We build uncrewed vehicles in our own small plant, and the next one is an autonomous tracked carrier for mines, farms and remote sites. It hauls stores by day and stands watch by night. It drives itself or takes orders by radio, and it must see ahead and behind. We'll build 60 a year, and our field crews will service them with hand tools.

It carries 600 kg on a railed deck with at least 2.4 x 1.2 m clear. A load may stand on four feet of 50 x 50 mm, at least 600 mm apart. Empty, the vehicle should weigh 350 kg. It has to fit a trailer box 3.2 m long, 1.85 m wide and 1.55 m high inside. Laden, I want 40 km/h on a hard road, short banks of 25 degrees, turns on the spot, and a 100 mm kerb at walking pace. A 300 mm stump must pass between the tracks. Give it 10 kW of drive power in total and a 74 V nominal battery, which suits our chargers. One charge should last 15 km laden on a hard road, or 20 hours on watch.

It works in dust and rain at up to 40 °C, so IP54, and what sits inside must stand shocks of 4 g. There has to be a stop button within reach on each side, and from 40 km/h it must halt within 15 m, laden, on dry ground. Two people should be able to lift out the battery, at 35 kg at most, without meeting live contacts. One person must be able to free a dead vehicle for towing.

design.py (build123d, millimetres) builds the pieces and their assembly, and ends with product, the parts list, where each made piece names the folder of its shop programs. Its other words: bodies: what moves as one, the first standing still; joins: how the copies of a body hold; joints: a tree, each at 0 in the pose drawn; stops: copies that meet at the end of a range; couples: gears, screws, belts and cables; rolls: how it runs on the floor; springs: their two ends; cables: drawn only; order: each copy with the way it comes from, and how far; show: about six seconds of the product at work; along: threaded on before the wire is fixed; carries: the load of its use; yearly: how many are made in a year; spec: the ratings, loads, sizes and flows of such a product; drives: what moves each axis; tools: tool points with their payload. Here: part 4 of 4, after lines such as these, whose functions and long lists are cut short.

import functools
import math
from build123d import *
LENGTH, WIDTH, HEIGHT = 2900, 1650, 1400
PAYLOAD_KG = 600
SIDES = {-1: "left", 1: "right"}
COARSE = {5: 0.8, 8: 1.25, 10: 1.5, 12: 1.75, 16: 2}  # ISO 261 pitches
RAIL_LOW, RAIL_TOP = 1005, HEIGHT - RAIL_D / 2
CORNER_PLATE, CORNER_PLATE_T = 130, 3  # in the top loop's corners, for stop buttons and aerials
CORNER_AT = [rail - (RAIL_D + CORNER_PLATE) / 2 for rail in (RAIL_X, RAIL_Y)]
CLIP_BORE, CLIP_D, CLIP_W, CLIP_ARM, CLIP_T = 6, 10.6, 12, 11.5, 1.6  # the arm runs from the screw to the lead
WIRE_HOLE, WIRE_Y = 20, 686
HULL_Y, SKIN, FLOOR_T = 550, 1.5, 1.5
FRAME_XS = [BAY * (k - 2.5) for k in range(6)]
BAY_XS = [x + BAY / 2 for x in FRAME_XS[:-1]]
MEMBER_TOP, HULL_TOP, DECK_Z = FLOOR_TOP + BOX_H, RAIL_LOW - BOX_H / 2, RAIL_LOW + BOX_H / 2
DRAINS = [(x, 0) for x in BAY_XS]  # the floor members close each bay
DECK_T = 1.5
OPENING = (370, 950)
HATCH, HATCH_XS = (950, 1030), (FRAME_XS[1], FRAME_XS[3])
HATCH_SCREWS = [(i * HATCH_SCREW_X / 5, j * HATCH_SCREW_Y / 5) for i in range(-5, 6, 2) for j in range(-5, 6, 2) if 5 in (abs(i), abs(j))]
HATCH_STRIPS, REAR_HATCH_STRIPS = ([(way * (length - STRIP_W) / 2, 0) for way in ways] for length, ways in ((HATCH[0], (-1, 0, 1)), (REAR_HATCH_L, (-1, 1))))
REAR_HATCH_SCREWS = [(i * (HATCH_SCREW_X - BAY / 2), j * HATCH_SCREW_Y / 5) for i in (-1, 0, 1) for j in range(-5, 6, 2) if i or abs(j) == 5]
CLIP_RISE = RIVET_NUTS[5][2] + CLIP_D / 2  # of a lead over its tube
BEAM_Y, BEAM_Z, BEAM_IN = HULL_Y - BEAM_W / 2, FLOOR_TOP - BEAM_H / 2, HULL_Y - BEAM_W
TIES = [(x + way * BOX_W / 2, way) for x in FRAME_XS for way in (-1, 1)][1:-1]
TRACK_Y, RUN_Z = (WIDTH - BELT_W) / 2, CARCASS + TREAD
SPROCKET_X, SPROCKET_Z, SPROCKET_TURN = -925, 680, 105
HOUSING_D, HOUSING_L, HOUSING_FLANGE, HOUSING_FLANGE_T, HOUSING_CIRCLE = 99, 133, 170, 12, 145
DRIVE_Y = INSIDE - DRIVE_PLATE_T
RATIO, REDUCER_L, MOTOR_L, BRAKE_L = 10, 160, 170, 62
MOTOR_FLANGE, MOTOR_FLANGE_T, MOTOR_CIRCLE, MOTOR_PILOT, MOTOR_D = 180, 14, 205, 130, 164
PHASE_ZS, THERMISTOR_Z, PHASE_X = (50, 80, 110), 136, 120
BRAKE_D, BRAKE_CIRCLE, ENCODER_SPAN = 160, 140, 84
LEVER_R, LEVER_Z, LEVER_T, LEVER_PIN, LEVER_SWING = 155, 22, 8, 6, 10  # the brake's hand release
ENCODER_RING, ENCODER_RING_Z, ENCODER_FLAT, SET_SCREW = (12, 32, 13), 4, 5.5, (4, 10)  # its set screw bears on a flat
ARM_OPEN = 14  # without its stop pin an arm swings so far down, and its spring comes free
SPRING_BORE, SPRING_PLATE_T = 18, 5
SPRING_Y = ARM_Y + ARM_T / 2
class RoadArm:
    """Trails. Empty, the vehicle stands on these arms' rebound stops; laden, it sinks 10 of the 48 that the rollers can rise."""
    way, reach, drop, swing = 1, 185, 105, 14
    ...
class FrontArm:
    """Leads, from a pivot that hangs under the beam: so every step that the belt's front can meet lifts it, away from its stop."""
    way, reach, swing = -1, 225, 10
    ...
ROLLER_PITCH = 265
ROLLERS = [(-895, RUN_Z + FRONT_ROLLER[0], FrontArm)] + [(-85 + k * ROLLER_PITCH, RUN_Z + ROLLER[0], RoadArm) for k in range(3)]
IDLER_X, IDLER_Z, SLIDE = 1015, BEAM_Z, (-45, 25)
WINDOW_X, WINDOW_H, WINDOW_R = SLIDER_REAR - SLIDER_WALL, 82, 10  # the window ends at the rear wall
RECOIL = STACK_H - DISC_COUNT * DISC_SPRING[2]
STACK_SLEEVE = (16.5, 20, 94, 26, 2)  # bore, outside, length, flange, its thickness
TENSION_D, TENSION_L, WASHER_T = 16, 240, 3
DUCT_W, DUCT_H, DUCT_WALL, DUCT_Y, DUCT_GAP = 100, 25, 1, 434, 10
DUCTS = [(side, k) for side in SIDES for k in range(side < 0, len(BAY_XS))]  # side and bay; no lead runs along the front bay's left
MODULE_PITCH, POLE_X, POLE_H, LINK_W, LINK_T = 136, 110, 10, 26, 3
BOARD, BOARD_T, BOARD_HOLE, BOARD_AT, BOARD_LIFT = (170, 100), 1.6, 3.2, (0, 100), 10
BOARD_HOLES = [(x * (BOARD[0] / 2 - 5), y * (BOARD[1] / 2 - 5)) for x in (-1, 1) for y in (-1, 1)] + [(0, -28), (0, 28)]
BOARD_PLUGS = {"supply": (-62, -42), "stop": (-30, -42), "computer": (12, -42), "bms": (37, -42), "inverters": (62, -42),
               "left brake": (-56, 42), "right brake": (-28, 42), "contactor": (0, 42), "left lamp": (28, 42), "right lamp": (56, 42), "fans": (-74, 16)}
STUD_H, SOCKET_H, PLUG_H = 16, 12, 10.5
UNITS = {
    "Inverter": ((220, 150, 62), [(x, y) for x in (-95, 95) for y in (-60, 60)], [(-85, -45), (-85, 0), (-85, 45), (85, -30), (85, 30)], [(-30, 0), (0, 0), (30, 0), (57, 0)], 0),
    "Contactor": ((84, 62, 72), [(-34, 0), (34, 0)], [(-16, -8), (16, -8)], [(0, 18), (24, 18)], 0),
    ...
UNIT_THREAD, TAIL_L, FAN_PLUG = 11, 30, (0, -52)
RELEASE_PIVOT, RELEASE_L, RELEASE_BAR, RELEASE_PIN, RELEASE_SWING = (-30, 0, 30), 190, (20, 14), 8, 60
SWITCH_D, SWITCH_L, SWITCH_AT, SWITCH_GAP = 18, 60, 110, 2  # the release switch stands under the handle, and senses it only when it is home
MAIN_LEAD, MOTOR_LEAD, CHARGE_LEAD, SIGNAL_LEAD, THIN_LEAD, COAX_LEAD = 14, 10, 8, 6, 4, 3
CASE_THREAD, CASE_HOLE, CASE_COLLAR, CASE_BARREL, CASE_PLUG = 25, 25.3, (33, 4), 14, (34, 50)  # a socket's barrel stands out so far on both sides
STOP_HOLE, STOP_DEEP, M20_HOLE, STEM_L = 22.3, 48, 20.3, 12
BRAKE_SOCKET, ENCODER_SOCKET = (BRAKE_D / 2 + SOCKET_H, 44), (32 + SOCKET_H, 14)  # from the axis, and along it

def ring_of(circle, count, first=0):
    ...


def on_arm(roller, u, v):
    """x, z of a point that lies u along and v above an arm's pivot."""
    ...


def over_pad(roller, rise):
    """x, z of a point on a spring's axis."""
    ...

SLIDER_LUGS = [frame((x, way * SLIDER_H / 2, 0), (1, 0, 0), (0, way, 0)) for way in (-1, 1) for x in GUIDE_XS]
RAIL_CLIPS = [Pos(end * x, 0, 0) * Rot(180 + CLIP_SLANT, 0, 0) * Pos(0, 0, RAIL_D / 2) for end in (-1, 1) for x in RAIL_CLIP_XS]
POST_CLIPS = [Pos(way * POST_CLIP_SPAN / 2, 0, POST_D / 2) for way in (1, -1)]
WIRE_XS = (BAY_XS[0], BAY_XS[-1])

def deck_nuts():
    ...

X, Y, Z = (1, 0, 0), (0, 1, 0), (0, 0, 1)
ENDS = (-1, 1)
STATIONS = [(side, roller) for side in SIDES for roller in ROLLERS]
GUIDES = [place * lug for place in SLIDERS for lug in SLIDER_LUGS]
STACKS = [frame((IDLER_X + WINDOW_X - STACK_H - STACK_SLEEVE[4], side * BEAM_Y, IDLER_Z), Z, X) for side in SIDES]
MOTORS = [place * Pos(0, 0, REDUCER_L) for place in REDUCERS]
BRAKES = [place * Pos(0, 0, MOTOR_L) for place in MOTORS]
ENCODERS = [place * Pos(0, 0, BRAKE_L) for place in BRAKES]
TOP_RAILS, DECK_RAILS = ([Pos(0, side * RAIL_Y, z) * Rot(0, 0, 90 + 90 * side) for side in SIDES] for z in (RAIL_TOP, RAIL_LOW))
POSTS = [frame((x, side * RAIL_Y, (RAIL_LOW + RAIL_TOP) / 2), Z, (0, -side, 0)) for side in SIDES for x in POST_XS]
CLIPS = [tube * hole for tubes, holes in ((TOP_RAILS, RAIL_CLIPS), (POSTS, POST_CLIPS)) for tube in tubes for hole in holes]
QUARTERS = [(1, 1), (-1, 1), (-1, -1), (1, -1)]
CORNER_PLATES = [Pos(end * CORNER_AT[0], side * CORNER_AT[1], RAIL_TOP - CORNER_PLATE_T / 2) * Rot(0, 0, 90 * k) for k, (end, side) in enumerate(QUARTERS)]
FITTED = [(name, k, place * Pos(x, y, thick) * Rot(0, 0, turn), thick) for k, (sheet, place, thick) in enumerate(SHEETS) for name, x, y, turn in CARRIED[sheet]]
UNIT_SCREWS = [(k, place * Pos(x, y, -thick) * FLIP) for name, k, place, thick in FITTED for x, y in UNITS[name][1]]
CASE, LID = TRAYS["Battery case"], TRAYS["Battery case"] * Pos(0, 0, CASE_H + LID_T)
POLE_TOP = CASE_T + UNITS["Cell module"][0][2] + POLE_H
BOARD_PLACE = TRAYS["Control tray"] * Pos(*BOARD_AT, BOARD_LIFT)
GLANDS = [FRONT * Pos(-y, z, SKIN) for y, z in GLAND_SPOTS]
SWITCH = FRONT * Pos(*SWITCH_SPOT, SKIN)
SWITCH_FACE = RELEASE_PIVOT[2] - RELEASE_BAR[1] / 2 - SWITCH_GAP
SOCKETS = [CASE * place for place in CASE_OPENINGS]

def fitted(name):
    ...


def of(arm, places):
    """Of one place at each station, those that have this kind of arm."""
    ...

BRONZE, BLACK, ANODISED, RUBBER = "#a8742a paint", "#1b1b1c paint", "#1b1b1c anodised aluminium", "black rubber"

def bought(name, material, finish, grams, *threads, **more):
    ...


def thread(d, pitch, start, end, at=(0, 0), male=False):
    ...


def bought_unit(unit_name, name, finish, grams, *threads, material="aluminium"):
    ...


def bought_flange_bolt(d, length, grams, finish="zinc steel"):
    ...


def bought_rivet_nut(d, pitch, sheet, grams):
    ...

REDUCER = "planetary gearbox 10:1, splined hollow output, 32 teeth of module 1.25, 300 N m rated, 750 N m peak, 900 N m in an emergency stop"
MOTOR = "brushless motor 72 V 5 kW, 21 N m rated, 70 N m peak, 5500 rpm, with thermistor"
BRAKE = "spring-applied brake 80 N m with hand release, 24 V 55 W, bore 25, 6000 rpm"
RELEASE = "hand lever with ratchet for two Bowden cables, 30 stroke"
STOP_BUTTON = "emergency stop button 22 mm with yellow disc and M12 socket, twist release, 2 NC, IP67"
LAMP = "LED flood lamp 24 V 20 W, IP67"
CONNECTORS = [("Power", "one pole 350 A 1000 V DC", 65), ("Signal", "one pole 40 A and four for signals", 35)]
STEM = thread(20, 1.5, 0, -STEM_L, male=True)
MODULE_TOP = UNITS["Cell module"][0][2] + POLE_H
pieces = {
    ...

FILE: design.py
    "Tow eye": bought("eye bolt DIN580 M16, 700 kg, steel C15E, zinc-plated", "forged steel C15E", "zinc steel", 273, thread(16, 2, 0, -27, male=True)),
    "Reducer housing": bought(REDUCER, "aluminium with a steel ring gear", "#5b6068 paint", 5400, *[thread(10, 1.5, 0, 24, at) for at in ring_of(HOUSING_CIRCLE, 6)],
                              *[thread(10, 1.5, REDUCER_L, REDUCER_L - 18, at) for at in ring_of(MOTOR_CIRCLE, 4, 45)]),
    "Reducer carrier": bought(REDUCER, "case-hardening steel 16MnCr5", "steel", 3100),
    "Reducer sun": bought(REDUCER, "case-hardening steel 16MnCr5", "steel", 500),

    "Motor housing": bought(MOTOR, "aluminium", ANODISED, 3200, *[thread(8, 1.25, MOTOR_L, MOTOR_L - 20, at) for at in ring_of(BRAKE_CIRCLE, 3, 60)]),
    "Motor stator": bought(MOTOR, "electrical steel and copper", "copper", 5000),
    "Motor rotor": bought(MOTOR, "steel with magnets", "steel", 3300),
    "Brake body": bought(BRAKE, "mild steel S235", "zinc steel", 4800, *[thread(5, 0.8, BRAKE_L, BRAKE_L - UNIT_THREAD, at) for at in ring_of(ENCODER_SPAN, 2, 90)]),
    "Brake disc": bought(BRAKE, "steel hub, aluminium disc with linings", "black linings", 520),
    "Brake lever": bought(BRAKE, "mild steel S235", "zinc steel", 170),
    "Release base": bought_unit("Release base", RELEASE, BLACK, 300),
    "Release handle": bought(RELEASE, "aluminium", "#b3261e paint", 150),
    "Release switch": bought("inductive safety switch M18 x 1, two monitored outputs, M12 socket, 24 V, IP67", "brass", "nickel", 60, thread(SWITCH_D, 1, 0, -SWITCH_L, male=True)),
    "Switch nut": bought("panel nut M18 x 1", "brass", "nickel", 9, thread(SWITCH_D, 1, 0, 5)),
    "Hatch grip": bought("flush pull 120 x 50, closed cup", "ASA", "black plastic", 45),
    "Battery handle": bought("bridge handle, 300 between its holes, counterbored for M5", "PA6-GF30", "black plastic", 130),
    "Encoder reader": bought("reading head of a magnetic encoder, sine and cosine, 5 V", "aluminium", "#2b4f8a anodised aluminium", 140),
    "Encoder ring": bought("magnet ring for an encoder, bore 12, tapped M4", "steel", "steel", 65,
                           {"male": False, "d": SET_SCREW[0], "pitch": 0.7, "from": [ENCODER_RING[1] / 2, 0, ENCODER_RING[2] / 2], "to": [ENCODER_RING[0] / 2, 0, ENCODER_RING[2] / 2]}),
    "Cell module": bought_unit("Cell module", "lithium polymer module 5S, 18.5 V 56 Ah, with thermistor", "#2b5fa8 plastic", 5900, *[thread(8, 1.25, MODULE_TOP, MODULE_TOP - 16, (x, 0)) for x in (-POLE_X, POLE_X)], material="cells in a PC-ABS V0 frame"),
    "Main fuse": bought_unit("Main fuse", "fuse 300 A 125 V DC in its holder", "black plastic", 220, material="PBT-GF30 V0"),
    "Battery manager": bought_unit("Battery manager", "battery management system 20S 300 A, protection, balancing and CAN", "#b3261e paint", 420),
    "Inverter": bought_unit("Inverter", "motor controller 72 V, 120 A rated, 350 A peak, CAN and stop input", "aluminium", 2000),
    "Contactor": bought_unit("Contactor", "contactor 300 A 100 V DC with precharge resistor and mirror contact, coil 24 V 8 W", "black plastic", 480, material="PBT-GF30 V0"),
    "Bus bar": bought_unit("Bus bar", "insulated bus bar 400 A, four M8 studs", "#b3261e plastic", 300, material="copper on PBT-GF30 V0"),
    "Brake chopper": bought_unit("Brake chopper", "brake chopper 86 V 125 A, with CAN and overload protection for its resistor", "aluminium", 450),
    "Brake resistor": bought_unit("Brake resistor", "caged brake resistor 0.7 ohm, 1.5 kW, 10 kW for 8 s, with thermal cut-out and leads, IP54", "stainless steel", 2100, material="stainless steel 304"),
    "Branch fuses": bought_unit("Branch fuses", "holder with two fuses, 10 A and 40 A, 125 V DC", "black plastic", 110, material="PBT-GF30 V0"),
    "Converter": bought_unit("Converter", "DC converter 72 V to 24 V 400 W, isolated", "aluminium", 1000),
    "Computer": bought_unit("Computer", "fanless computer 24 V 40 W, CAN and powered Ethernet", "#3a3d42 paint", 2000),
    "Radio": bought_unit("Radio", "encrypted radio and LTE router 10 W", "#55604a paint", 450),
    "Navigation unit": bought_unit("Navigation unit", "RTK satellite receiver with inertial unit 2 W", "#c8641e paint", 150),
    "Stop controller": bought_unit("Stop controller", "two-channel safety relay with radio stop receiver, undelayed contacts 8 A DC-13, 24 V 4 W", "yellow plastic", 420, material="PC V0"),
    "Lidar": bought_unit("Lidar", "solid-state lidar 10 W, IP67", ANODISED, 650),
    "Camera": bought_unit("Camera", "multispectral camera 4 W, IP67", ANODISED, 220),
    "Lamp": bought_unit("Lamp", LAMP, BLACK, 560),
    "Lamp lens": bought(LAMP, "PC", "#e9edf2 plastic", 70),
    "Filter fan": bought_unit("Filter fan", "filter fan 24 V 6 W, 55 m3/h, with gasket, IP54", "black plastic", 420, material="ABS V0"),
    "Air outlet": bought_unit("Air outlet", "louvred air vent with filter mat and gasket, IP54", "black plastic", 150, material="ABS V0"),
    "Isolator": bought_unit("Isolator", "battery isolator switch 300 A 100 V DC, IP66", "#b3261e plastic", 330, material="PA6-GF30 V0"),
    "Charge socket": bought_unit("Charge socket", "charging socket 84 V 30 A with cap, IP67", "black plastic", 140, material="PA6-GF30 V0"),
    "Stop button body": bought(STOP_BUTTON, "pa6", "yellow plastic", 40, thread(22, 1.5, 0, -14, male=True)),
    "Stop button head": bought(STOP_BUTTON, "pa6", "red plastic", 14),
    "Stop button nut": bought("panel nut M22 x 1.5", "brass", "nickel", 12, thread(22, 1.5, 0, 5)),
    "Cable gland": bought("cable gland M20 x 1.5, for 5 to 9", "pa6", "black plastic", 12, STEM),
    "Drain": bought("drain plug M20 x 1.5, IP66", "pa6", "black plastic", 10, STEM),
    "Aerial": bought("flat aerial for satellites, LTE and radio, M20 stem", "ASA", "black plastic", 190, STEM),
    "Panel nut": bought("panel nut M20 x 1.5", "brass", "nickel", 11, thread(20, 1.5, 0, 5)),
    **{f"{kind} socket": bought(f"touch-safe panel socket M25, {poles}, keyed, IP67", "PA6-GF30 V0", "orange plastic", grams,
                                thread(CASE_THREAD, 1.5, 0, -CASE_BARREL, male=True), thread(CASE_THREAD, 1.5, CASE_COLLAR[1], CASE_COLLAR[1] + CASE_BARREL, male=True)) for kind, poles, grams in CONNECTORS},
    **{f"{kind} plug": bought(f"touch-safe plug with coupling ring M25, {poles}, keyed, IP67", "PA6-GF30 V0", "orange plastic", grams,
                              thread(CASE_THREAD, 1.5, 0, CASE_BARREL + 2)) for kind, poles, grams in CONNECTORS},
    "Socket nut": bought("panel nut M25 x 1.5", "pa6", "black plastic", 3, thread(CASE_THREAD, 1.5, 0, 5)),
    "Wire grommet": bought("slit sealing grommet for a 20 mm hole, leads of 5 to 7, 1.5 mm panel", "rubber EPDM", RUBBER, 2.5),
    "Lead clip": bought("rubber-lined pipe clip DIN 3016, 6 x 12, for an M5 screw", "zinc steel", "zinc steel", 5),
    "Clip nut": bought_rivet_nut(5, 0.8, "0.5-3", 3),
    "Rivet nut": bought_rivet_nut(6, 1, "0.5-3", 6),
    "Payload nut": bought_rivet_nut(10, 1.5, "3.5-6", 16.5),
    "Axle bolt": bought_flange_bolt(16, 35, 102),
    "Guide spacer": bought("compression limiter for M8, 8.2 x 11 x 7", "zinc steel", "zinc steel", 2.3),
    "Ring washer": bought("large or penny washer ISO7093 M16, 50 x 3, zinc steel", "mild steel", "zinc steel", 41),
    "Stay washer": bought("large or penny washer ISO7093 M8, 24 x 2, zinc steel", "mild steel", "zinc steel", 6),
    "Centre bolt": bought_flange_bolt(16, 40, 110),
    "Sprocket bolt": bought_flange_bolt(16, 180, 327),
    "Plate bolt": bought_flange_bolt(12, 35, 50),
    "Grease plug": bought_flange_bolt(12, 16, 35),
    # Every screw without a lock nut goes in with thread locker.
    **{name: {"bought": size} for name, size in {
        "Hatch screw": "ISO7380 M6x30", "Seat screw": "ISO7380 M10x25", "Seat nut": "ISO7040 M10", "Pad screw": "ISO7380 M10x20",
        "Cap screw": "ISO7380 M8x16", "Tension washer": "ISO7089 M16", "Tension screw": "ISO4017 M16x240", "Tension nut": "ISO7040 M16",
        "Guide screw": "ISO4762 M8x20", "Cover screw": "ISO7380 M5x10", "Stay screw": "ISO4762 M8x20", "Clip screw": "ISO7380 M5x12", "Ring screw": "ISO4026 M4x10",
        "Housing screw": "ISO4762 M10x45", "Spider screw": "ISO4762 M10x25", "Sprocket nut": "ISO7040 M16",
        "Motor screw": "ISO4762 M10x30", "Brake screw": "ISO4762 M8x80", "Encoder screw": "ISO4762 M5x10", "Tray screw": "ISO4762 M6x16", "Unit screw": "ISO4762 M5x10",
        "Lid nut": "CLINCH M5", "Lid screw": "ISO4762 M5x16", "Pole screw": "ISO4762 M8x16", "Board standoff": "STANDOFF M3x10", "Board screw": "ISO4762 M3x8"}.items()},
}

# ======== the product: bodies, joints, joins and the order of assembly

bodies, joints, stops, couples, joins, springs, drives, order = {"hull": []}, [], [], [], [], [], [], []
MINUS_X, MINUS_Z = (-1, 0, 0), (0, 0, -1)


def share(name, k, each=1):
    """The copies of a piece that belong to the k-th of several like groups, counted from 0."""
    return [f"{name}-{k * each + n + 1}" for n in range(each)]


def one(name, k):
    return f"{name}-{k + 1}"


def put(names, way=Z, travel=300, **more):
    return {"put": [names] if isinstance(names, str) else names, "from": list(way), "travel": travel, **more}


def join(how, piece, *others):
    joins.extend([piece, other, how] for other in others)


def hinge(name, on, x, y, z, axis=Y, **more):
    joints.append({"name": name, "type": "hinge", "on": on, "moves": name, "at": [x, y, z], "axis": list(axis), **more})


def wheel_on_axle(k, side, carrier, name, axle_name, drum, band):
    """Bodies, joins and bench steps of one wheel with its bearings."""
    inner, outer, out, back = share("Wheel bearing inner", k, 2), share("Wheel bearing outer", k, 2), (0, side, 0), (0, -side, 0)
    bodies[carrier] += [axle_name, *inner, one("Bearing spacer", k), one("Axle circlip", k)]
    bodies[name] = [drum, band, *outer, one("Wheel circlip", k), one("Wheel seal", k)]
    join("press", axle_name, *inner)
    join("press", drum, *outer, one("Wheel seal", k))
    join("snap", axle_name, one("Axle circlip", k))
    join("snap", drum, one("Wheel circlip", k))
    join("overmould", band, drum)
    return [put(axle_name), put([inner[0], outer[0]], out, 70), put(one("Bearing spacer", k), out, 60), put([inner[1], outer[1]], out, 30), put(one("Axle circlip", k), out, 20),
            {"group": f"{name} drum", "steps": [put(drum), put(band, back, 90)]}, put(f"@{name} drum", out, 100), put(one("Wheel circlip", k), back, 260), put(one("Wheel seal", k), back, 260)]


# The hull is TIG welded in a jig, from the beams up; its seats are bored in line, and it is painted as one.
order += [put(share("Beam", 0, 2))]
for i, side in enumerate(SIDES):
    beam, out = one("Beam", i), (0, side, 0)
    hangers, stop_sleeves, bridges = share("Pivot hanger", i, 2), share("Stop sleeve", i, 4), share("Sleeve bridge", i, 3)
    through = [one("Front sleeve", i), *share("Pivot sleeve", i, 3), *stop_sleeves, *share("Spring seat", i, 4), *share("Plate standoff", i, 3)]
    join("weld", beam, *hangers, *through, one("Front cap", i), "Floor-1", one("Side wall", i), *share("Floor member", 0, 6))
    join("weld", "Floor-1", one("Guard tube", i))
    for hanger in hangers:
        join("weld", hanger, through[0], stop_sleeves[0])
    for k, bridge in enumerate(bridges, 1):
        join("weld", bridge, through[k], stop_sleeves[k])
    for k, tie in enumerate(share("Beam tie", i, len(TIES))):
        join("weld", tie, beam, one("Floor member", (k + 1) // 2))
    order += [put(hangers, (0, 0, -1), 100), put(through, out, 350), put(bridges, out, 30), put(one("Front cap", i), MINUS_X, 30)]
order += [put("Floor-1"), put(share("Floor member", 0, 6)), put(share("Beam tie", 0, 2 * len(TIES))), put(share("Tray rail", 0, 6)), put(share("Cable duct", 0, len(DUCTS))),
          put(share("Drive upright", 0, 4) + share("Upright", 0, 8)), put(share("Deck bearer", 0, 6)), put(share("Stringer", 0, 6) + share("End stringer", 0, 4))]
join("weld", "Floor-1", *share("Floor member", 0, 6), "Front wall-1", "Rear wall-1")
for n, (_, k) in enumerate(DUCTS):
    join("weld", one("Cable duct", n), one("Floor member", k), one("Floor member", k + 1))
for k in range(6):
    join("weld", one("Tray rail", k), one("Floor member", k // 2 + 1), one("Floor member", k // 2 + 2))
for i, side in enumerate(SIDES):
    out, braces, uprights = (0, side, 0), share("Drive brace", i, 2), share("Drive upright", i, 2) + share("Upright", i, 4)
    for k, post in enumerate(uprights):
        join("weld", post, one("Floor member", k), one("Deck bearer", k), one("Side wall", i))
        join("weld", one("Deck rail", i), one("Deck bearer", k))
    for k, stringer in enumerate([one("End stringer", 2 * i), *share("Stringer", i, 3), one("End stringer", 2 * i + 1)]):
        join("weld", stringer, one("Deck bearer", k), one("Deck bearer", k + 1), one("Side wall", i), "Deck-1")
    for brace in braces:
        join("weld", brace, *uprights[:2], one("Drive plate", i))
    join("weld", one("Side wall", i), "Front wall-1", "Rear wall-1")
    join("weld", one("Stay bracket", i), uprights[1], one("Side wall", i))
    order += [put([*braces, one("Stay bracket", i)], out), put(one("Drive plate", i), out), put(one("Side wall", i), out), put(one("Deck rail", i), out)]
join("weld", "Front wall-1", "Deck bearer-1", "Floor member-1")
join("weld", "Rear wall-1", "Deck bearer-6", "Floor member-6")
order += [put("Front wall-1", MINUS_X), put("Rear wall-1", X)]
for level, rail in enumerate(("Deck rail", "Side rail")):
    if level:
        order += [put("Deck-1"), put(share("Post", 0, 4)), put(share(rail, 0, 2))]
    for e, end in enumerate(ENDS):
        elbows = share("Rail elbow", 2 * level + e, 2)
        for i, elbow in enumerate(elbows):
            join("weld", elbow, one(rail, i), one("End rail", 2 * level + e))
        order += [put(elbows, (end, 0, 0)), put(one("End rail", 2 * level + e), (end, 0, 0))]
join("weld", "Deck-1", *share("Deck rail", 0, 2), *share("End rail", 0, 2), *share("Deck bearer", 0, 6))
for k in range(4):
    join("weld", one("Post", k), one("Deck rail", k // 2), one("Side rail", k // 2))
for k, (end, side) in enumerate(QUARTERS):
    join("weld", one("Corner plate", k), one("Side rail", side > 0), one("End rail", 2 + (end > 0)))
join("weld", "End rail-1", *share("Guard tube", 0, 2), *share("Lamp bracket", 0, 2))
join("weld", "Guard plate-1", *share("Guard tube", 0, 2), "Sensor bracket-1")
joins += [[one("Guard tube", i), one("Lamp bracket", i), "weld"] for i in range(2)]
order += [put(share("Guard tube", 0, 2), MINUS_Z, 100), put(share("Lamp bracket", 0, 2), MINUS_Z, 100), put("Guard plate-1", MINUS_X), put("Sensor bracket-1", X, 100),
          put(share("Corner plate", 0, 4), Z, 60)]
DECK_NUTS = len(deck_nuts())
join("crimp", "Deck-1", *share("Rivet nut", 0, DECK_NUTS), *share("Payload nut", 0, 12))
for k in range(12):
    join("crimp", one("Tray rail", k // 4 * 2 + k % 2), one("Rivet nut", DECK_NUTS + k))
joins += [[one("Guard tube", i), one("Guard plug", i), "press"] for i in range(2)]
order += [put(share("Rivet nut", 0, DECK_NUTS + 12) + share("Payload nut", 0, 12), Z, 40), put(share("Guard plug", 0, 2), X, 30)]

# Roller arms, from the rear forward: each roller stands before the next arm's pivot and stop.
# An arm goes in swung open, with its spring standing free on it; a jack lifts it, and the stop pin is pushed through its slot.
ARM_PIECES = {FrontArm: ("Front arm", "Front pin", "Front pin circlip", "Front axle", "Front arm circlip", "Front sleeve", "Front spring", "Front roller", "Front tyre", "Front bush", "Front plate"),
              RoadArm: ("Roller arm", "Pivot pin", "Pivot circlip", "Roller axle", "Arm circlip", "Pivot sleeve", "Rubber spring", "Roller", "Roller tyre", "Pivot bush", "Spring plate")}
for k, (side, roller) in reversed(list(enumerate(STATIONS))):
    (i, n), kind = divmod(k, len(ROLLERS)), roller[2]
    arm, wheel, out, back = f"{SIDES[side]} arm {n + 1}", f"{SIDES[side]} roller {n + 1}", (0, side, 0), (0, -side, 0)
    like = len(of(kind, range(k)))
    link, pin, pin_clip, axle, axle_clip, sleeve, spring, drum, band = (one(name, like) for name in ARM_PIECES[kind][:-2])
    bushes, plates = (share(name, like, 2) for name in ARM_PIECES[kind][-2:])
    (pivot_x, pivot_z), axis, stop = on_arm(roller, 0, 0), (0, -kind.way, 0), [one("Stop pin", k)]
    bodies[arm] = [link, plates[0], pin, pin_clip, axle_clip, one("Pad screw", k)]
    steps = wheel_on_axle(k, side, arm, wheel, axle, drum, band)
    if not n:
        bodies[wheel].append(one("Grease plug", i))
        steps.append(put(one("Grease plug", i), out, 30))
        stop.append(one("Stop buffer", i))
        join("glue", *stop)
        order.append({"group": f"{arm} stop", "steps": [put(stop[0]), put(stop[1], out, 50)]})
    hinge(arm, "hull", pivot_x, side * BEAM_Y, pivot_z, axis, range=[0, kind.swing])
    hinge(wheel, arm, roller[0], side * TRACK_Y, roller[1])
    stops += [{"joint": arm, "at": at, "between": [link, stop[-1]]} for at in (0, kind.swing)]
    (foot_x, foot_z), (top_x, top_z) = (over_pad(roller, SPRING_PLATE_T + rise) for rise in (0, kind.spring_l))
    springs.append({"copy": spring, "from": [arm, [foot_x, side * SPRING_Y, foot_z]], "to": ["hull", [top_x, side * SPRING_Y, top_z]]})
    join("press", link, pin, axle)
    join("press", sleeve, *bushes)
    join("press", one("Stop sleeve", k), stop[0])
    for shaft, clip in ((pin, pin_clip), (axle, axle_clip), (stop[0], one("Stop circlip", k))):
        join("snap", shaft, clip)
    steps += [put(link, back, 60), put(axle_clip, back, 20), put(pin, out, 190), put(plates[0], Z, 10), put(one("Pad screw", k), Z, 25), put(spring, Z, 20)]
    order += [put(bushes[0], back, 30), put(bushes[1], out, 30), put(one("Seat nut", k), out, 50), put(plates[1], MINUS_Z, 10), put(one("Seat screw", k), MINUS_Z, 30),
              {"group": arm, "steps": steps}, put(f"@{arm}", out, 400, turn={"at": [pivot_x, side * BEAM_Y, pivot_z], "axis": list(axis), "angle": -ARM_OPEN}), put(pin_clip, back, 20),
              put(stop if n else f"@{arm} stop", out, 300), put(one("Stop circlip", k), back, 20)]
    if not n:
        couples.append({"follows": wheel, "drive": f"{SIDES[side]} sprocket", "between": [band, one("Toothed ring", 2 * i + 1)], "belt": one("Track", i)})

for i, (side, word) in enumerate(SIDES.items()):
    out, back = (0, side, 0), (0, -side, 0)

    # Idler: the lock nut draws the screw rearward, and this the slide block through the disc springs.
    rod, slide, nut, idler = (f"{word} {name}" for name in ("take-up", "slide", "tension nut", "idler"))
    stack = [one(name, i) for name in ("Tension screw", "Thrust plate", "Stack sleeve", "Disc springs")]
    guides = [share(name, i, len(SLIDER_LUGS)) for name in ("Slide guide", "Guide spacer", "Guide screw")]
    covers, wipers, cover_screws = share("Slot cover", i, 2), share("Slot wiper", i, 2), share("Cover screw", i, 4)
    bodies[rod], bodies[slide], bodies[nut] = stack[:3], [one("Slide block", i), *sum(guides, []), *covers, *wipers, *cover_screws, stack[3], one("Axle bolt", i)], [one("Tension nut", i)]
    steps = wheel_on_axle(len(STATIONS) + i, side, slide, idler, one("Idler axle", i), one("Idler", i), one("Idler tyre", i))
    along = {"at": [IDLER_X, side * BEAM_Y, IDLER_Z], "axis": list(X)}
    turns = [360 * end / COARSE[TENSION_D] for end in SLIDE]
    joints += [{"name": rod, "type": "slide", "on": "hull", "moves": rod, **along, "range": list(SLIDE), "after": {nut: turns[0]}, "holds_by": [one("Tension nut", i), one("Tension washer", i)]},
               {"name": slide, "type": "slide", "on": rod, "moves": slide, **along, "range": [-RECOIL, 0]},
               {"name": nut, "type": "screw", "on": rod, "moves": nut, **along, "axis": list(MINUS_X), "pitch": COARSE[TENSION_D], "range": turns, "after": {rod: SLIDE[1]},
                "holds_by": [one("Tension nut", i), stack[0]]}]
    hinge(idler, slide, IDLER_X, side * TRACK_Y, IDLER_Z)
    stops += [{"joint": rod, "at": at, "between": [one("Idler axle", i), one("Beam", i)]} for at in SLIDE]
    springs.append({"copy": stack[3], "from": [rod, list((STACKS[i] * Pos(0, 0, STACK_SLEEVE[4])).position)], "to": [slide, [IDLER_X + WINDOW_X, side * BEAM_Y, IDLER_Z]]})
    shoes = [put(names[2 * n: 2 * n + 2], GUIDES[4 * i + 2 * n].z_axis.direction, 30) for n in range(2) for names in guides]
    lids = [put(names, way, 20) for n, way in enumerate((back, out)) for names in (covers[n], cover_screws[2 * n: 2 * n + 2], wipers[n])]
    join("weld", *stack[1:3])
    joins += [[cover, wiper, "glue"] for cover, wiper in zip(covers, wipers)]
    order += [{"group": f"{word} stack", "steps": [put(stack[1]), put(stack[2], X, 20), put(stack[0], MINUS_X, TENSION_L + 10), put(stack[3], X, TENSION_L + 10)]},
              {"group": slide, "steps": [put(one("Slide block", i)), *shoes, put(f"@{word} stack", out, 80), *lids]},
              put(f"@{slide}", X, 400), {"group": idler, "steps": steps}, put(f"@{idler}", out, 400), put(one("Axle bolt", i), back, 60),
              put(one("Rear cap", i), X, 130), put(share("Cap screw", 2 * i, 2), (0, -1, 0), 20), put(share("Cap screw", 2 * i + 1, 2), Y, 20),
              *[put(one(name, i), X, 100) for name in ("Tow eye", "Tension washer", "Tension nut")]]

    # Drive. The housing's flange is bedded in sealant
    sprocket, rotor, shaft, housing = f"{word} sprocket", f"{word} rotor", one("Drive shaft", i), one("Bearing housing", i)
    inner, outer, small_keys, rings = share("Main bearing inner", i, 2), share("Main bearing outer", i, 2), share("Motor key", i, 2), share("Toothed ring", i, 2)
    spacers, washers, release = share("Ring spacer", i, 6), share("Ring washer", i, 3), f"{word} release"
    bodies[sprocket] = [shaft, *inner, *rings, *spacers, *washers, *share("Spider screw", i, 6), *share("Sprocket bolt", i, 3), *share("Sprocket nut", i, 3),
                        *[one(name, i) for name in ("Shaft spacer", "Sprocket hub", "End washer", "Spider", "Sprocket disc", "Centre bolt", "Reducer carrier")]]
    bodies[rotor] = [*small_keys, *[one(name, i) for name in ("Motor rotor", "Reducer sun", "Brake disc", "Encoder ring", "Ring screw")]]
    hinge(sprocket, "hull", SPROCKET_X, side * (HULL_Y + HOUSING_L / 2), SPROCKET_Z)
    hinge(rotor, "hull", SPROCKET_X, side * (DRIVE_Y - REDUCER_L - MOTOR_L / 2), SPROCKET_Z)
    couples.append({"follows": rotor, "drive": sprocket, "ratio": RATIO, "between": [one("Reducer sun", i), one("Reducer carrier", i)], "unit": True})
    couples.append({"follows": idler, "drive": sprocket, "between": [one("Idler tyre", i), rings[0]], "belt": one("Track", i)})
    couples += [{"follows": f"{word} roller {n + 2}", "drive": sprocket, "between": [band, rings[1]], "belt": one("Track", i)} for n, band in enumerate(share("Roller tyre", i, 3))]
    # 24 teeth x 60 at 521 rpm are 45 km/h, where the motor's 5 kW leave 90 N m; it gives its rated torque up to 20 km/h.
    # Of the peak, 70 x 10 x 0.97, the laden vehicle asks 660 N m up 30 degrees and 500 to turn on the spot, each for seconds.
    drives.append({"joint": sprocket, "by": [one("Motor stator", i), one("Motor rotor", i)], "rated": 200, "peak": 680, "speed": 3125, "brake": True})
    bodies[release] = [one("Brake lever", i)]
    hinge(release, "hull", *(BRAKES[i] * Pos(0, 0, LEVER_Z)).position, (0, 0, side), range=[0, LEVER_SWING])
    couples.append({"follows": release, "drive": "release handle", "ratio": LEVER_SWING / RELEASE_SWING, "cable": True})
    join("press", shaft, *inner)
    join("press", housing, *outer, one("Main seal", i))
    join("snap", housing, one("Main circlip", i))
    join("press", one("Motor rotor", i), *small_keys)
    order += [{"group": f"{word} shaft", "steps": [put(shaft), put([inner[0], outer[0]], out, 230), put(one("Shaft spacer", i), out, 210), put([inner[1], outer[1]], out, 120)]},
              {"group": f"{word} housing", "steps": [put(housing), put(f"@{word} shaft", out, 220), put(one("Main circlip", i), out, 100), put(one("Main seal", i), out, 100)]},
              {"group": f"{word} drive", "steps": [
                  put([one(f"Motor {part}", i) for part in ("housing", "stator", "rotor")]), put(small_keys, X, 20), put([one(f"Reducer {part}", i) for part in ("housing", "carrier", "sun")], out, 60),
                  put(share("Motor screw", i, 4), back, 40), put([one(f"Brake {part}", i) for part in ("body", "disc", "lever")], back, 100), put(share("Brake screw", i, 3), back, 90),
                  put(one("Encoder ring", i), back, 30), put(one("Ring screw", i), X, 15), put(one("Encoder reader", i), back, 30), put(share("Encoder screw", i, 2), back, 20)]},
              put(f"@{word} housing", out, 100), {"put": [f"@{word} drive"], "path": [[0, -side * 90, 0], [0, 0, 500]]}, put(share("Housing screw", i, 6), out, 50),
              {"group": sprocket, "steps": [
                  put(one("Sprocket hub", i)), put(one("Spider", i), out, 80), put(share("Spider screw", i, 6), out, 30), put([*spacers[1::2], one("End washer", i)], out, 30), put(rings[1], out, 30),
                  put(one("Sprocket disc", i), out, 30), put(share("Sprocket bolt", i, 3), out, 190), put(spacers[::2], back, 110), put(rings[0], back, 60), put(washers, back, 40),
                  put(share("Sprocket nut", i, 3), back, 40)]},
              put(f"@{sprocket}", out, 200), put(one("Centre bolt", i), out, 50)]
    # The belt is endless: it is worked on with the idler slid forward
    order.append({"put": [one("Track", i)], "in_place": "wound"})

    plate, plugs = one("Side plate", i), [one(f"{size} plug", i) for size in ("Large", "Middle", "Small")]
    ribs = [one(f"{place} rib", i) for place in ("Front", "Middle", "Rear")]
    join("glue", plate, one("Edge trim", i), *ribs)
    join("snap", plate, *plugs)
    join("weld", ribs[0], one("Plate stay", i))
    # The trim is a strip that is pushed onto the plate's edge
    # The stay's end is bedded in sealant
    order += [{"group": f"{word} stay", "steps": [put(ribs[0]), put(one("Plate stay", i), back, 20)]},
              {"group": f"{word} plate", "steps": [put(plate), put(f"@{word} stay", back, 20), put(ribs[1:], back, 20), {"put": [one("Edge trim", i)], "in_place": "wound"}, put(plugs, out, 10)]},
              put(f"@{word} plate", out, 50), put(share("Plate bolt", i, 3), out, 40),
              *[{"put": [one(name, i)], "path": [[0, -side * 120, 0], [60, 0, 0], [0, 0, 500]]} for name in ("Stay washer", "Stay screw")]]


# For towing a dead vehicle, the handle on the front wall opens both brakes, and latches. Until it is home again, its switch keeps the drives dead.
bodies["release handle"] = ["Release handle-1"]
hinge("release handle", "hull", *(fitted("Release base")[0] * Pos(RELEASE_PIVOT)).position, MINUS_Z, range=[0, RELEASE_SWING], holds_by=["Release base-1", "Release handle-1"])


def through_hatch(names, along):
    """What goes on inside an end wall comes down a hatch and along the hull."""
    return {"put": names, "path": [[along, 0, 0], [0, 0, 700]]}


def units_on(sheet, way, along=0):
    """Steps that fit a sheet's units, and their screws from behind."""
    names = [f"{name}-{sum(other[0] == name for other in FITTED[: n + 1])}" for n, (name, k, _, _) in enumerate(FITTED) if k == sheet]
    names += [name.replace(case, part) for name in names for case, part in (("Lamp", "Lamp lens"), ("Release base", "Release handle")) if name.startswith(case)]
    screws = [one("Unit screw", n) for n, (k, _) in enumerate(UNIT_SCREWS) if k == sheet]
    return [put(names, way, 180), through_hatch(screws, along) if along else put(screws, [-v for v in way], 15)]


join("press", "Control tray-1", *share("Board standoff", 0, len(BOARD_HOLES)))
join("press", "Battery case-1", *share("Lid nut", 0, 4))
join("glue", "Battery lid-1", "Lid liner-1")
# Units and fittings in the hull's skin are bedded on their gaskets, which are left off
for k in range(4):
    grommets, side = share("Wire grommet", k, 3), ENDS[k // 2]
    join("snap", "Deck-1", grommets[0])
    join("snap", one("End stringer", k), *grommets[1:])
    order += [put(grommet, way, 10) for grommet, way in zip(grommets, (Z, (0, side, 0), (0, -side, 0)))]
for tube, clips in zip(share("Side rail", 0, 2) + share("Post", 0, 4), [range(4), range(4, 8)] + [range(k, k + 2) for k in range(8, 16, 2)]):
    join("crimp", tube, *[one("Clip nut", k) for k in clips])
    order += [put([one(name, k) for k in clips], CLIPS[clips[0]].z_axis.direction, 200) for name in ("Clip nut", "Lead clip", "Clip screw")]
CASE_FITTINGS = {part: [*share(f"Power {part}", 0, 2), f"Signal {part}-1"] for part in ("socket", "plug")}
order += [put("Release switch-1", MINUS_X, 180), put("Switch nut-1", MINUS_X, 180), through_hatch(["Switch nut-2"], 120),
          *units_on(3, MINUS_X, 120), *units_on(4, MINUS_X), *units_on(5, X, -120), *units_on(6, MINUS_X), *units_on(7, MINUS_X),
          *[put([one("Stop button body", k), one("Stop button head", k)], Z, 60) for k in range(2)], put(share("Stop button nut", 0, 2), MINUS_Z, 60),
          put(share("Cable gland", 0, len(GLANDS)), MINUS_X, 20), put(share("Drain", 0, len(DRAINS)), MINUS_Z, 20), put(share("Aerial", 0, 2), Z, 20), through_hatch(share("Panel nut", 0, len(GLANDS)), 120),
          put([one("Panel nut", len(GLANDS) + k) for k in range(len(DRAINS))], Z, 20), put([one("Panel nut", len(GLANDS + DRAINS) + k) for k in range(2)], MINUS_Z, 20),
          {"group": "power", "steps": [put("Power tray-1"), *units_on(0, Z)]},
          {"group": "control", "steps": [put("Control tray-1"), put(share("Board standoff", 0, len(BOARD_HOLES)), MINUS_Z, 15), *units_on(1, Z), put("Control board-1", Z, 30), put(share("Board screw", 0, len(BOARD_HOLES)), Z, 15)]},
          {"group": "battery", "steps": [put("Battery case-1"), put(share("Lid nut", 0, 4), MINUS_Z, 10), put(CASE_FITTINGS["socket"], MINUS_X, 20), put(share("Socket nut", 0, 3), X, 20),
                                         *units_on(2, Z), put(share("Cell link", 0, 3), Z, 50), put(share("Pole screw", 0, 6), Z, 50)]},
          {"group": "lid", "steps": [put("Battery lid-1"), put("Lid liner-1", MINUS_Z, 200)]},
          {"group": "closed battery", "steps": [put("@battery"), put("@lid", Z, 200), put(share("Battery handle", 0, 2), Z, 20), put(share("Lid screw", 0, 4), Z, 70)]},
          put("@power", Z, 700), put("@control", Z, 700), put("@closed battery", Z, 700), put(share("Tray screw", 0, 12), Z, 30),
          {"put": CASE_FITTINGS["plug"], "path": [[-20, 0, 0], [0, 0, 100], [-130, 0, 0], [0, 0, 500]]}]
# Each hatch is bonded with epoxy under a vacuum bag, and then painted.
HATCHES = [(one("Hatch", k), one("Hatch core", k), one("Hatch back", k), one("Hatch gasket", k), HATCH_STRIPS, HATCH_SCREWS) for k in range(len(HATCH_XS))]
HATCHES += [("Rear hatch-1", "Rear hatch core-1", "Rear hatch back-1", "Rear gasket-1", REAR_HATCH_STRIPS, REAR_HATCH_SCREWS)]
for k, (skin, core, back, foam, strips, screws) in enumerate(HATCHES):
    underneath, grips = [foam, *share("Hatch strip", k, len(HATCH_STRIPS))[: len(strips)]], share("Hatch grip", k, 2)
    join("glue", skin, core, *grips)
    join("glue", back, core, *underneath)
    order += [{"group": f"hatch {k + 1}", "steps": [put(skin), *[put(layer, MINUS_Z, 30) for layer in (core, back, underneath)], put(grips, Z, 40)]}, put(f"@hatch {k + 1}", Z, 500),
              put(share("Hatch screw", k, len(HATCH_SCREWS))[: len(screws)], Z, 40)]

# ======== the product: cables
#
# Rails
#   74 V, 150 A rated, 300 A peak: four 5S modules in series. Plus runs over the 300 A fuse, the isolator and the contactor to the plus bar, minus over the
#       Every lead leaves the battery by a touch-safe plug, and the manager keeps both minus poles dead while the signal plug is out.
#   Braking, 86 V 125 A: what a full or cold battery refuses, the chopper on the bars leads to the resistor outside the rear wall, in 16 mm2. It takes the motors'
#       10 kW for a stop from full speed, and 1.5 kW for good, to which the computer holds the speed on a long descent.
#   Charging, 84 V 30 A: plus over the 40 A branch fuse, the isolator and the main fuse; minus over the battery manager's charging port.
#   24 V, 16 A: the converter, fed over the 10 A branch fuse from ahead of the contactor. It supplies the control board (15 A fuse), whose branches are fused
#       each by itself: brakes, contactor and stop controller 7.5 A, computer 5 A, lamps 3 A, fans 2 A.
#   5 V, 0.1 A: the board's regulator, for its processor and CAN driver. Each inverter has its own 5 V for its encoder.
# Loads and inputs
#   left and right motor: its inverter (35 mm2 from the bars, 350 A peak), three 35 mm2 phase leads
#   left and right encoder and thermistor: that inverter, a lead each
#   left and right brake (2.3 A) and the contactor's coil (0.3 A): a switch each on the board, fed through the stop controller's two contacts in series
#   front and rear stop button (both contacts of each), the release switch (both outputs), the radio stop and the contactor's mirror contact: the stop controller,
#       which watches both channels. Any of them takes the inverters' torque off and opens its contacts without delay: the brakes close by their springs, and the contactor drops.
#       On a lost link the motors brake; if the encoders show no slowing within 0.2 s, or the chopper reports a fault, the board drops the brakes.
#   brake levers: a Bowden cable each from the release handle
#   lamps (0.8 A each): a switch on the board, a lead each through the glands
#   fans (0.25 A each): the board's 24 V, looped from one to the other; they blow at the motors, and hold the hull within 16 K of the outside at 1.5 kW of losses
#   inverters, chopper, battery manager and computer: the board's CAN bus, with a suppressor at each of its three plugs; the modules' balancing and thermistor leads: the battery manager
#   lidar, cameras, radio and navigation unit: powered Ethernet from the computer, to the front sensors through glands; coaxial leads: radio and stop controller to the front aerial,
#       navigation unit to the rear one
# All leads are fixed to the hull: none crosses a joint. The battery's leads lie in the left duct, 24 V and signals in the right one.
# The ties that hold them to ducts and frames are left off

BEND_RATIO = 3.2
RED, ORANGE, GREY = "red rubber", "orange rubber", "grey rubber"
LANE, FIRST_LANE, POWER_LANES = 6.6, DUCT_Y - 43, [way * 13 - DUCT_Y for way in range(3, -4, -1)]
DUCT_FLOOR = MEMBER_TOP + DUCT_WALL
cables = []


def lead(d, finish, *corners, ratio=BEND_RATIO, ends=("hull", "hull")):
    """A cable along straight runs, with each corner rounded; ends are the bodies that hold its two ends."""
    corners = [Vector(corner) for corner in corners]
    ways = [(b - a).normalized() for a, b in zip(corners, corners[1:])]
    points = [(ends[0], corners[0], ways[0])]
    for corner, before, after in zip(corners[1:], ways, ways[1:]):
        reach = ratio * d * math.tan(math.radians(before.get_angle(after) / 2))
        points += [("hull", corner - before * reach, before), ("hull", corner + after * reach, after)]
    points.append((ends[1], corners[-1], ways[-1]))
    cables.append({"d": d, "finish": finish, "through": [[body, [round(v, 2) for v in at], [round(v, 4) for v in way]] for body, at, way in points]})


def spot(place, x=0, y=0, z=0):
    return tuple((place * Pos(x, y, z)).position)


def stud(name, n, k=0):
    return spot(fitted(name)[k], *UNITS[name][2][n], UNITS[name][0][2] + STUD_H)


def socket(name, n, k=0, aside=0):
    x, y = UNITS[name][3][n]
    return spot(fitted(name)[k], x + aside, y, UNITS[name][0][2] + SOCKET_H)


def tail(name, k=0, at=(0, 0)):
    return spot(fitted(name)[k], *at, -TAIL_L)


def plug(name):
    return spot(BOARD_PLACE, *BOARD_PLUGS[name], BOARD_T + PLUG_H)

def up(at, z):
    """A terminal, and the corner straight over or under it."""
    return [at, (*at[:2], z)]


def off(at, x):
    """A terminal, and the corner ahead of it or behind it."""
    return [at, (x, *at[1:])]


def to_socket(at, k, rise=0):
    """A terminal in the battery case, and the corners that lead from it to a socket's back."""
    x, y, z = spot(SOCKETS[k], y=-rise, z=-CASE_BARREL)
    return up(at, z), [(x, y, z)]


def from_plug(k, x, rise=0):
    return off(spot(SOCKETS[k], y=-rise, z=CASE_COLLAR[1] + CASE_PLUG[1]), x)


def from_corner(k, start=0, aside=0, short=28):
    """From the fitting on a corner plate, or from start on its side, through the clips of top rail and post, the deck and the stringer, to short of a bearer's middle."""
    end, side = QUARTERS[k]
    on_rail, on_post = (spot(tube * hole, y=CLIP_ARM, z=CLIP_RISE) for tube, hole in ((TOP_RAILS[side > 0], RAIL_CLIPS[0]), (POSTS[2 * (side > 0) + (end > 0)], POST_CLIPS[1])))
    (_, y, z), (post, _, low), x, hole = on_rail, on_post, end * CORNER_AT[0] + aside, WIRE_XS[end > 0]
    first = [(x, side * (CORNER_AT[1] + start), z)] if start else up((x, *spot(CORNER_PLATES[k], z=CORNER_PLATE_T - STEM_L - aside)[1:]), z)
    inside = side * (OPENING[1] / 2 + 10)
    way = [(x, y, z), (post, y, z), (post, y, low - 20), (hole, side * WIRE_Y, DECK_Z + 18), (hole, side * WIRE_Y, RAIL_LOW), (hole, inside, RAIL_LOW),
           (end * (FRAME_XS[-2] + short), inside, RAIL_LOW)]
    return [(a + aside, b - side * aside, c + aside) for a, b, c in first + way]


def direct(d, finish, start, end):
    lead(d, finish, *start, *end[::-1])


def ducted(d, finish, y, start, end, layer=0):
    """From the last corner of start across to the duct, along it, and out again to the last corner of end."""
    (x0, _, z0), (x1, _, z1), z = start[-1], end[-1], DUCT_FLOOR + d / 2 + 0.5 + layer * LANE
    lead(d, finish, *start, (x0, y, z0), (x0, y, z), (x1, y, z), (x1, y, z1), *end[::-1])


def signal(lane, start, end, d=SIGNAL_LEAD, finish=GREY, layer=0):
    ducted(d, finish, FIRST_LANE + lane * LANE, start, end, layer)


PLUS_POLE, MINUS_POLE = (spot(CASE, POLE_X, way * 1.5 * MODULE_PITCH, POLE_TOP + MAIN_LEAD / 2) for way in ENDS)
ISOLATOR_STUDS = [spot(fitted("Isolator")[0], x, 0, -TAIL_L - STUD_H) for x in (-16, 16)]
direct(MAIN_LEAD, RED, [PLUS_POLE], up(stud("Main fuse", 0), PLUS_POLE[2]))
direct(MAIN_LEAD, RUBBER, [MINUS_POLE], up(stud("Battery manager", 0), MINUS_POLE[2]))
direct(MAIN_LEAD, RED, *to_socket(stud("Main fuse", 1), 0))
direct(MAIN_LEAD, RUBBER, *to_socket(stud("Battery manager", 1), 1))
direct(CHARGE_LEAD, RUBBER, *to_socket(socket("Battery manager", 0), 2, -4))
direct(SIGNAL_LEAD, GREY, *to_socket(socket("Battery manager", 1), 2, 4))
ducted(MAIN_LEAD, RED, POWER_LANES[1], from_plug(0, 212), off(ISOLATOR_STUDS[0], 1120))
ducted(MAIN_LEAD, RED, POWER_LANES[3], off(ISOLATOR_STUDS[1], 1000), up(stud("Contactor", 1), 600))
direct(MAIN_LEAD, RED, up(stud("Contactor", 0), 600), up(stud("Bus bar", 2, 1), 600))
ducted(MAIN_LEAD, RUBBER, POWER_LANES[5], from_plug(1, 190), up(stud("Bus bar", 1), 630))
direct(CHARGE_LEAD, RED, [stud("Contactor", 1)], up(stud("Branch fuses", 0), stud("Contactor", 1)[2]))
direct(SIGNAL_LEAD, RED, up(stud("Branch fuses", 1), 550), up(stud("Converter", 1), 550))
direct(SIGNAL_LEAD, RUBBER, off(stud("Inverter", 3), -330), up(stud("Converter", 0), 540))
direct(CHARGE_LEAD, RUBBER, up(socket("Converter", 0), 600), up(plug("supply"), 600))
ducted(CHARGE_LEAD, RED, POWER_LANES[0], up(stud("Branch fuses", 2), 545), off(tail("Charge socket", at=(0, -14)), 1150))
ducted(CHARGE_LEAD, RUBBER, POWER_LANES[2], from_plug(2, 230, -4), off(tail("Charge socket", at=(0, 14)), 1150))
direct(CHARGE_LEAD, RED, up(stud("Bus bar", 1, 1), 545), up(stud("Brake chopper", 2), 545))
direct(CHARGE_LEAD, RUBBER, up(stud("Bus bar", 2), 545), up(stud("Brake chopper", 3), 545))
for n in range(2):
    ducted(CHARGE_LEAD, ORANGE, POWER_LANES[4 + 2 * n], up(stud("Brake chopper", n), 560 + 20 * n), off(tail("Brake resistor", at=(0, 12 * n - 6)), 1060 + 20 * n))
for k in range(4):
    end, (x, y, z) = socket("Battery manager", 2, aside=7.5 - 5 * k), socket("Cell module", 0, k)
    lead(THIN_LEAD, GREY, (x, y, z + THIN_LEAD / 2), (end[0], y, z + THIN_LEAD / 2), *up(end, z + THIN_LEAD / 2)[::-1])

for i, word in enumerate(SIDES.values()):
    direct(MOTOR_LEAD, RED, up(stud("Bus bar", 3 * i, 1), 600), up(stud("Inverter", 4, i), 600))
    direct(MOTOR_LEAD, RUBBER, up(stud("Bus bar", 3 * i), 575), up(stud("Inverter", 3, i), 575))
    for n, z in enumerate(PHASE_ZS):
        direct(MOTOR_LEAD, ORANGE, off(spot(MOTORS[i], PHASE_X, 0, z), -760), up(stud("Inverter", 2 - n if i else n, i), SPROCKET_Z))
    sensor = spot(MOTORS[i], PHASE_X, 0, THERMISTOR_Z)
    direct(THIN_LEAD, GREY, off(sensor, -785) + [(-750, sensor[1], 715)], up(socket("Inverter", 0, i), 715))
    direct(SIGNAL_LEAD, GREY, off(spot(ENCODERS[i], ENCODER_SOCKET[0], 0, ENCODER_SOCKET[1]), BAY_XS[1]), up(socket("Inverter", 1, i), SPROCKET_Z))
    coil = off(spot(BRAKES[i], BRAKE_SOCKET[0], 0, BRAKE_SOCKET[1]), -770 - 15 * i)
    signal(2 + i, up(plug(f"{word} brake"), 535), coil + [(*coil[1][:2], 560)], finish=RUBBER)
    tip, grip, high = spot(BRAKES[i], -LEVER_R, 0, LEVER_Z + LEVER_T / 2), spot(fitted("Release base")[0], z=RELEASE_PIVOT[2] - RELEASE_BAR[1] / 2), 3.5 - 7 * i
    (x, _, z), y, top = tip, math.copysign(60, tip[1]), grip[2] + high
    lead(SIGNAL_LEAD, RUBBER, tip, (x, y, z), (x, y, top), (x, grip[1], top), (*grip[:2], top), ratio=6, ends=(f"{word} release", "release handle"))
    signal(5 + i, up(plug(f"{word} lamp"), 535), off(tail("Lamp", i), -1150 - 20 * i), finish=RUBBER)
signal(4, up(plug("contactor"), 535), up(socket("Contactor", 0), 630), finish=RUBBER)
signal(7, up(socket("Stop controller", 0), 590), from_corner(2, 10), finish="yellow rubber")
signal(9, up(socket("Stop controller", 1), 605), up(socket("Inverter", 3, 1, 4), 545), finish="yellow rubber")
direct(SIGNAL_LEAD, "yellow rubber", up(socket("Inverter", 3, 1, -4), 665), up(socket("Inverter", 3, aside=-4), 665))
signal(13, up(socket("Stop controller", 2), 620), up(socket("Contactor", 1), 645), finish="yellow rubber")
signal(1, up(socket("Stop controller", 3), 590), from_corner(1, aside=-1.1, short=36), COAX_LEAD, RUBBER)
signal(7, up(socket("Stop controller", 4), 605), from_corner(0, 10), finish="yellow rubber")
direct(SIGNAL_LEAD, "yellow rubber", up(socket("Stop controller", 5), 620), up(plug("stop"), 620))
SWITCH_TAIL = off(spot(SWITCH, z=SWITCH_FACE - SWITCH_L), -1122)
signal(12, up(socket("Stop controller", 6), 635), SWITCH_TAIL + [(*SWITCH_TAIL[1][:2], 720)], finish="yellow rubber", layer=1)
signal(9, up(plug("bms"), 550), from_plug(2, 235, 4))
FAN_PLUGS = [tail("Filter fan", k, FAN_PLUG) for k in range(2)]
signal(8, up(plug("fans"), 520), off(FAN_PLUGS[0], -1100), THIN_LEAD, RUBBER)
direct(THIN_LEAD, RUBBER, *[off((x, y - THIN_LEAD - 1, z), -1160) for x, y, z in FAN_PLUGS])
signal(10, up(plug("inverters"), 550), up(socket("Inverter", 2, 1, -4), 560))
direct(SIGNAL_LEAD, GREY, up(socket("Inverter", 2, 1, 4), 650), up(socket("Inverter", 2, aside=4), 650))
direct(SIGNAL_LEAD, GREY, up(socket("Inverter", 2, aside=-4), 615), up(socket("Brake chopper", 0), 615))
direct(SIGNAL_LEAD, RUBBER, up(plug("computer"), 550), up(socket("Computer", 3), 550))
direct(SIGNAL_LEAD, GREY, up(socket("Computer", 0), 570), up(socket("Radio", 0), 570))
direct(SIGNAL_LEAD, GREY, up(socket("Computer", 5), 570), up(socket("Navigation unit", 1), 570))
signal(11, up(socket("Computer", 1), 570), off(tail("Lidar"), -1140))
signal(12, up(socket("Computer", 2), 570), off(tail("Camera"), -1160))
signal(13, up(socket("Computer", 4), 570), off(tail("Camera", 1), 1160))
signal(0, up(socket("Radio", 1), 520), from_corner(1, aside=1.1, short=44), COAX_LEAD, RUBBER)
signal(1, up(socket("Navigation unit", 0), 520), from_corner(3), SIGNAL_LEAD, RUBBER)

RUN_UP, BUMP = 500, 10
show = [{"light": True, "seconds": 0.3}, {"move": {"roll": RUN_UP}, "seconds": 1.2}]
for n in range(len(ROLLERS) + 1):
    arms = {f"{word} arm {k + 1}": BUMP * (k == n) for word in SIDES.values() for k in range(len(ROLLERS))}
    show.append({"move": {"roll": RUN_UP + (n + 1) * ROLLER_PITCH, **arms}, "seconds": 0.45, "steady": True})
show.append({"move": {"roll": 0}, "seconds": 2.3})

product = {
    "name": "Autonomous tracked ground vehicle",
    "yearly": 60,
    "pieces": pieces,
    "bodies": bodies,
    "joins": joins,
    "joints": joints,
    "stops": stops,
    "couples": couples,
    "springs": springs,
    "drives": drives,
    "rolls": {"along": [-1, 0, 0], "wheels": [[f"{word} sprocket", one("Toothed ring", 2 * i)] for i, word in enumerate(SIDES.values())]},
    "tools": [{"on": "Deck-1", "at": [0, 0, DECK_Z + DECK_T], "payload_kg": PAYLOAD_KG}],
    "carries": [{"on": ["Deck-1", "Hatch-1", "Hatch-2", "Rear hatch-1"], "newtons": round(9.81 * PAYLOAD_KG)}],
    "cables": cables,
    "order": order,
    "show": show,
    "spec": {"size": [LENGTH, WIDTH, HEIGHT], "grams": 350000, "volts": 74, "watts": 10000, "ip": 54},
}
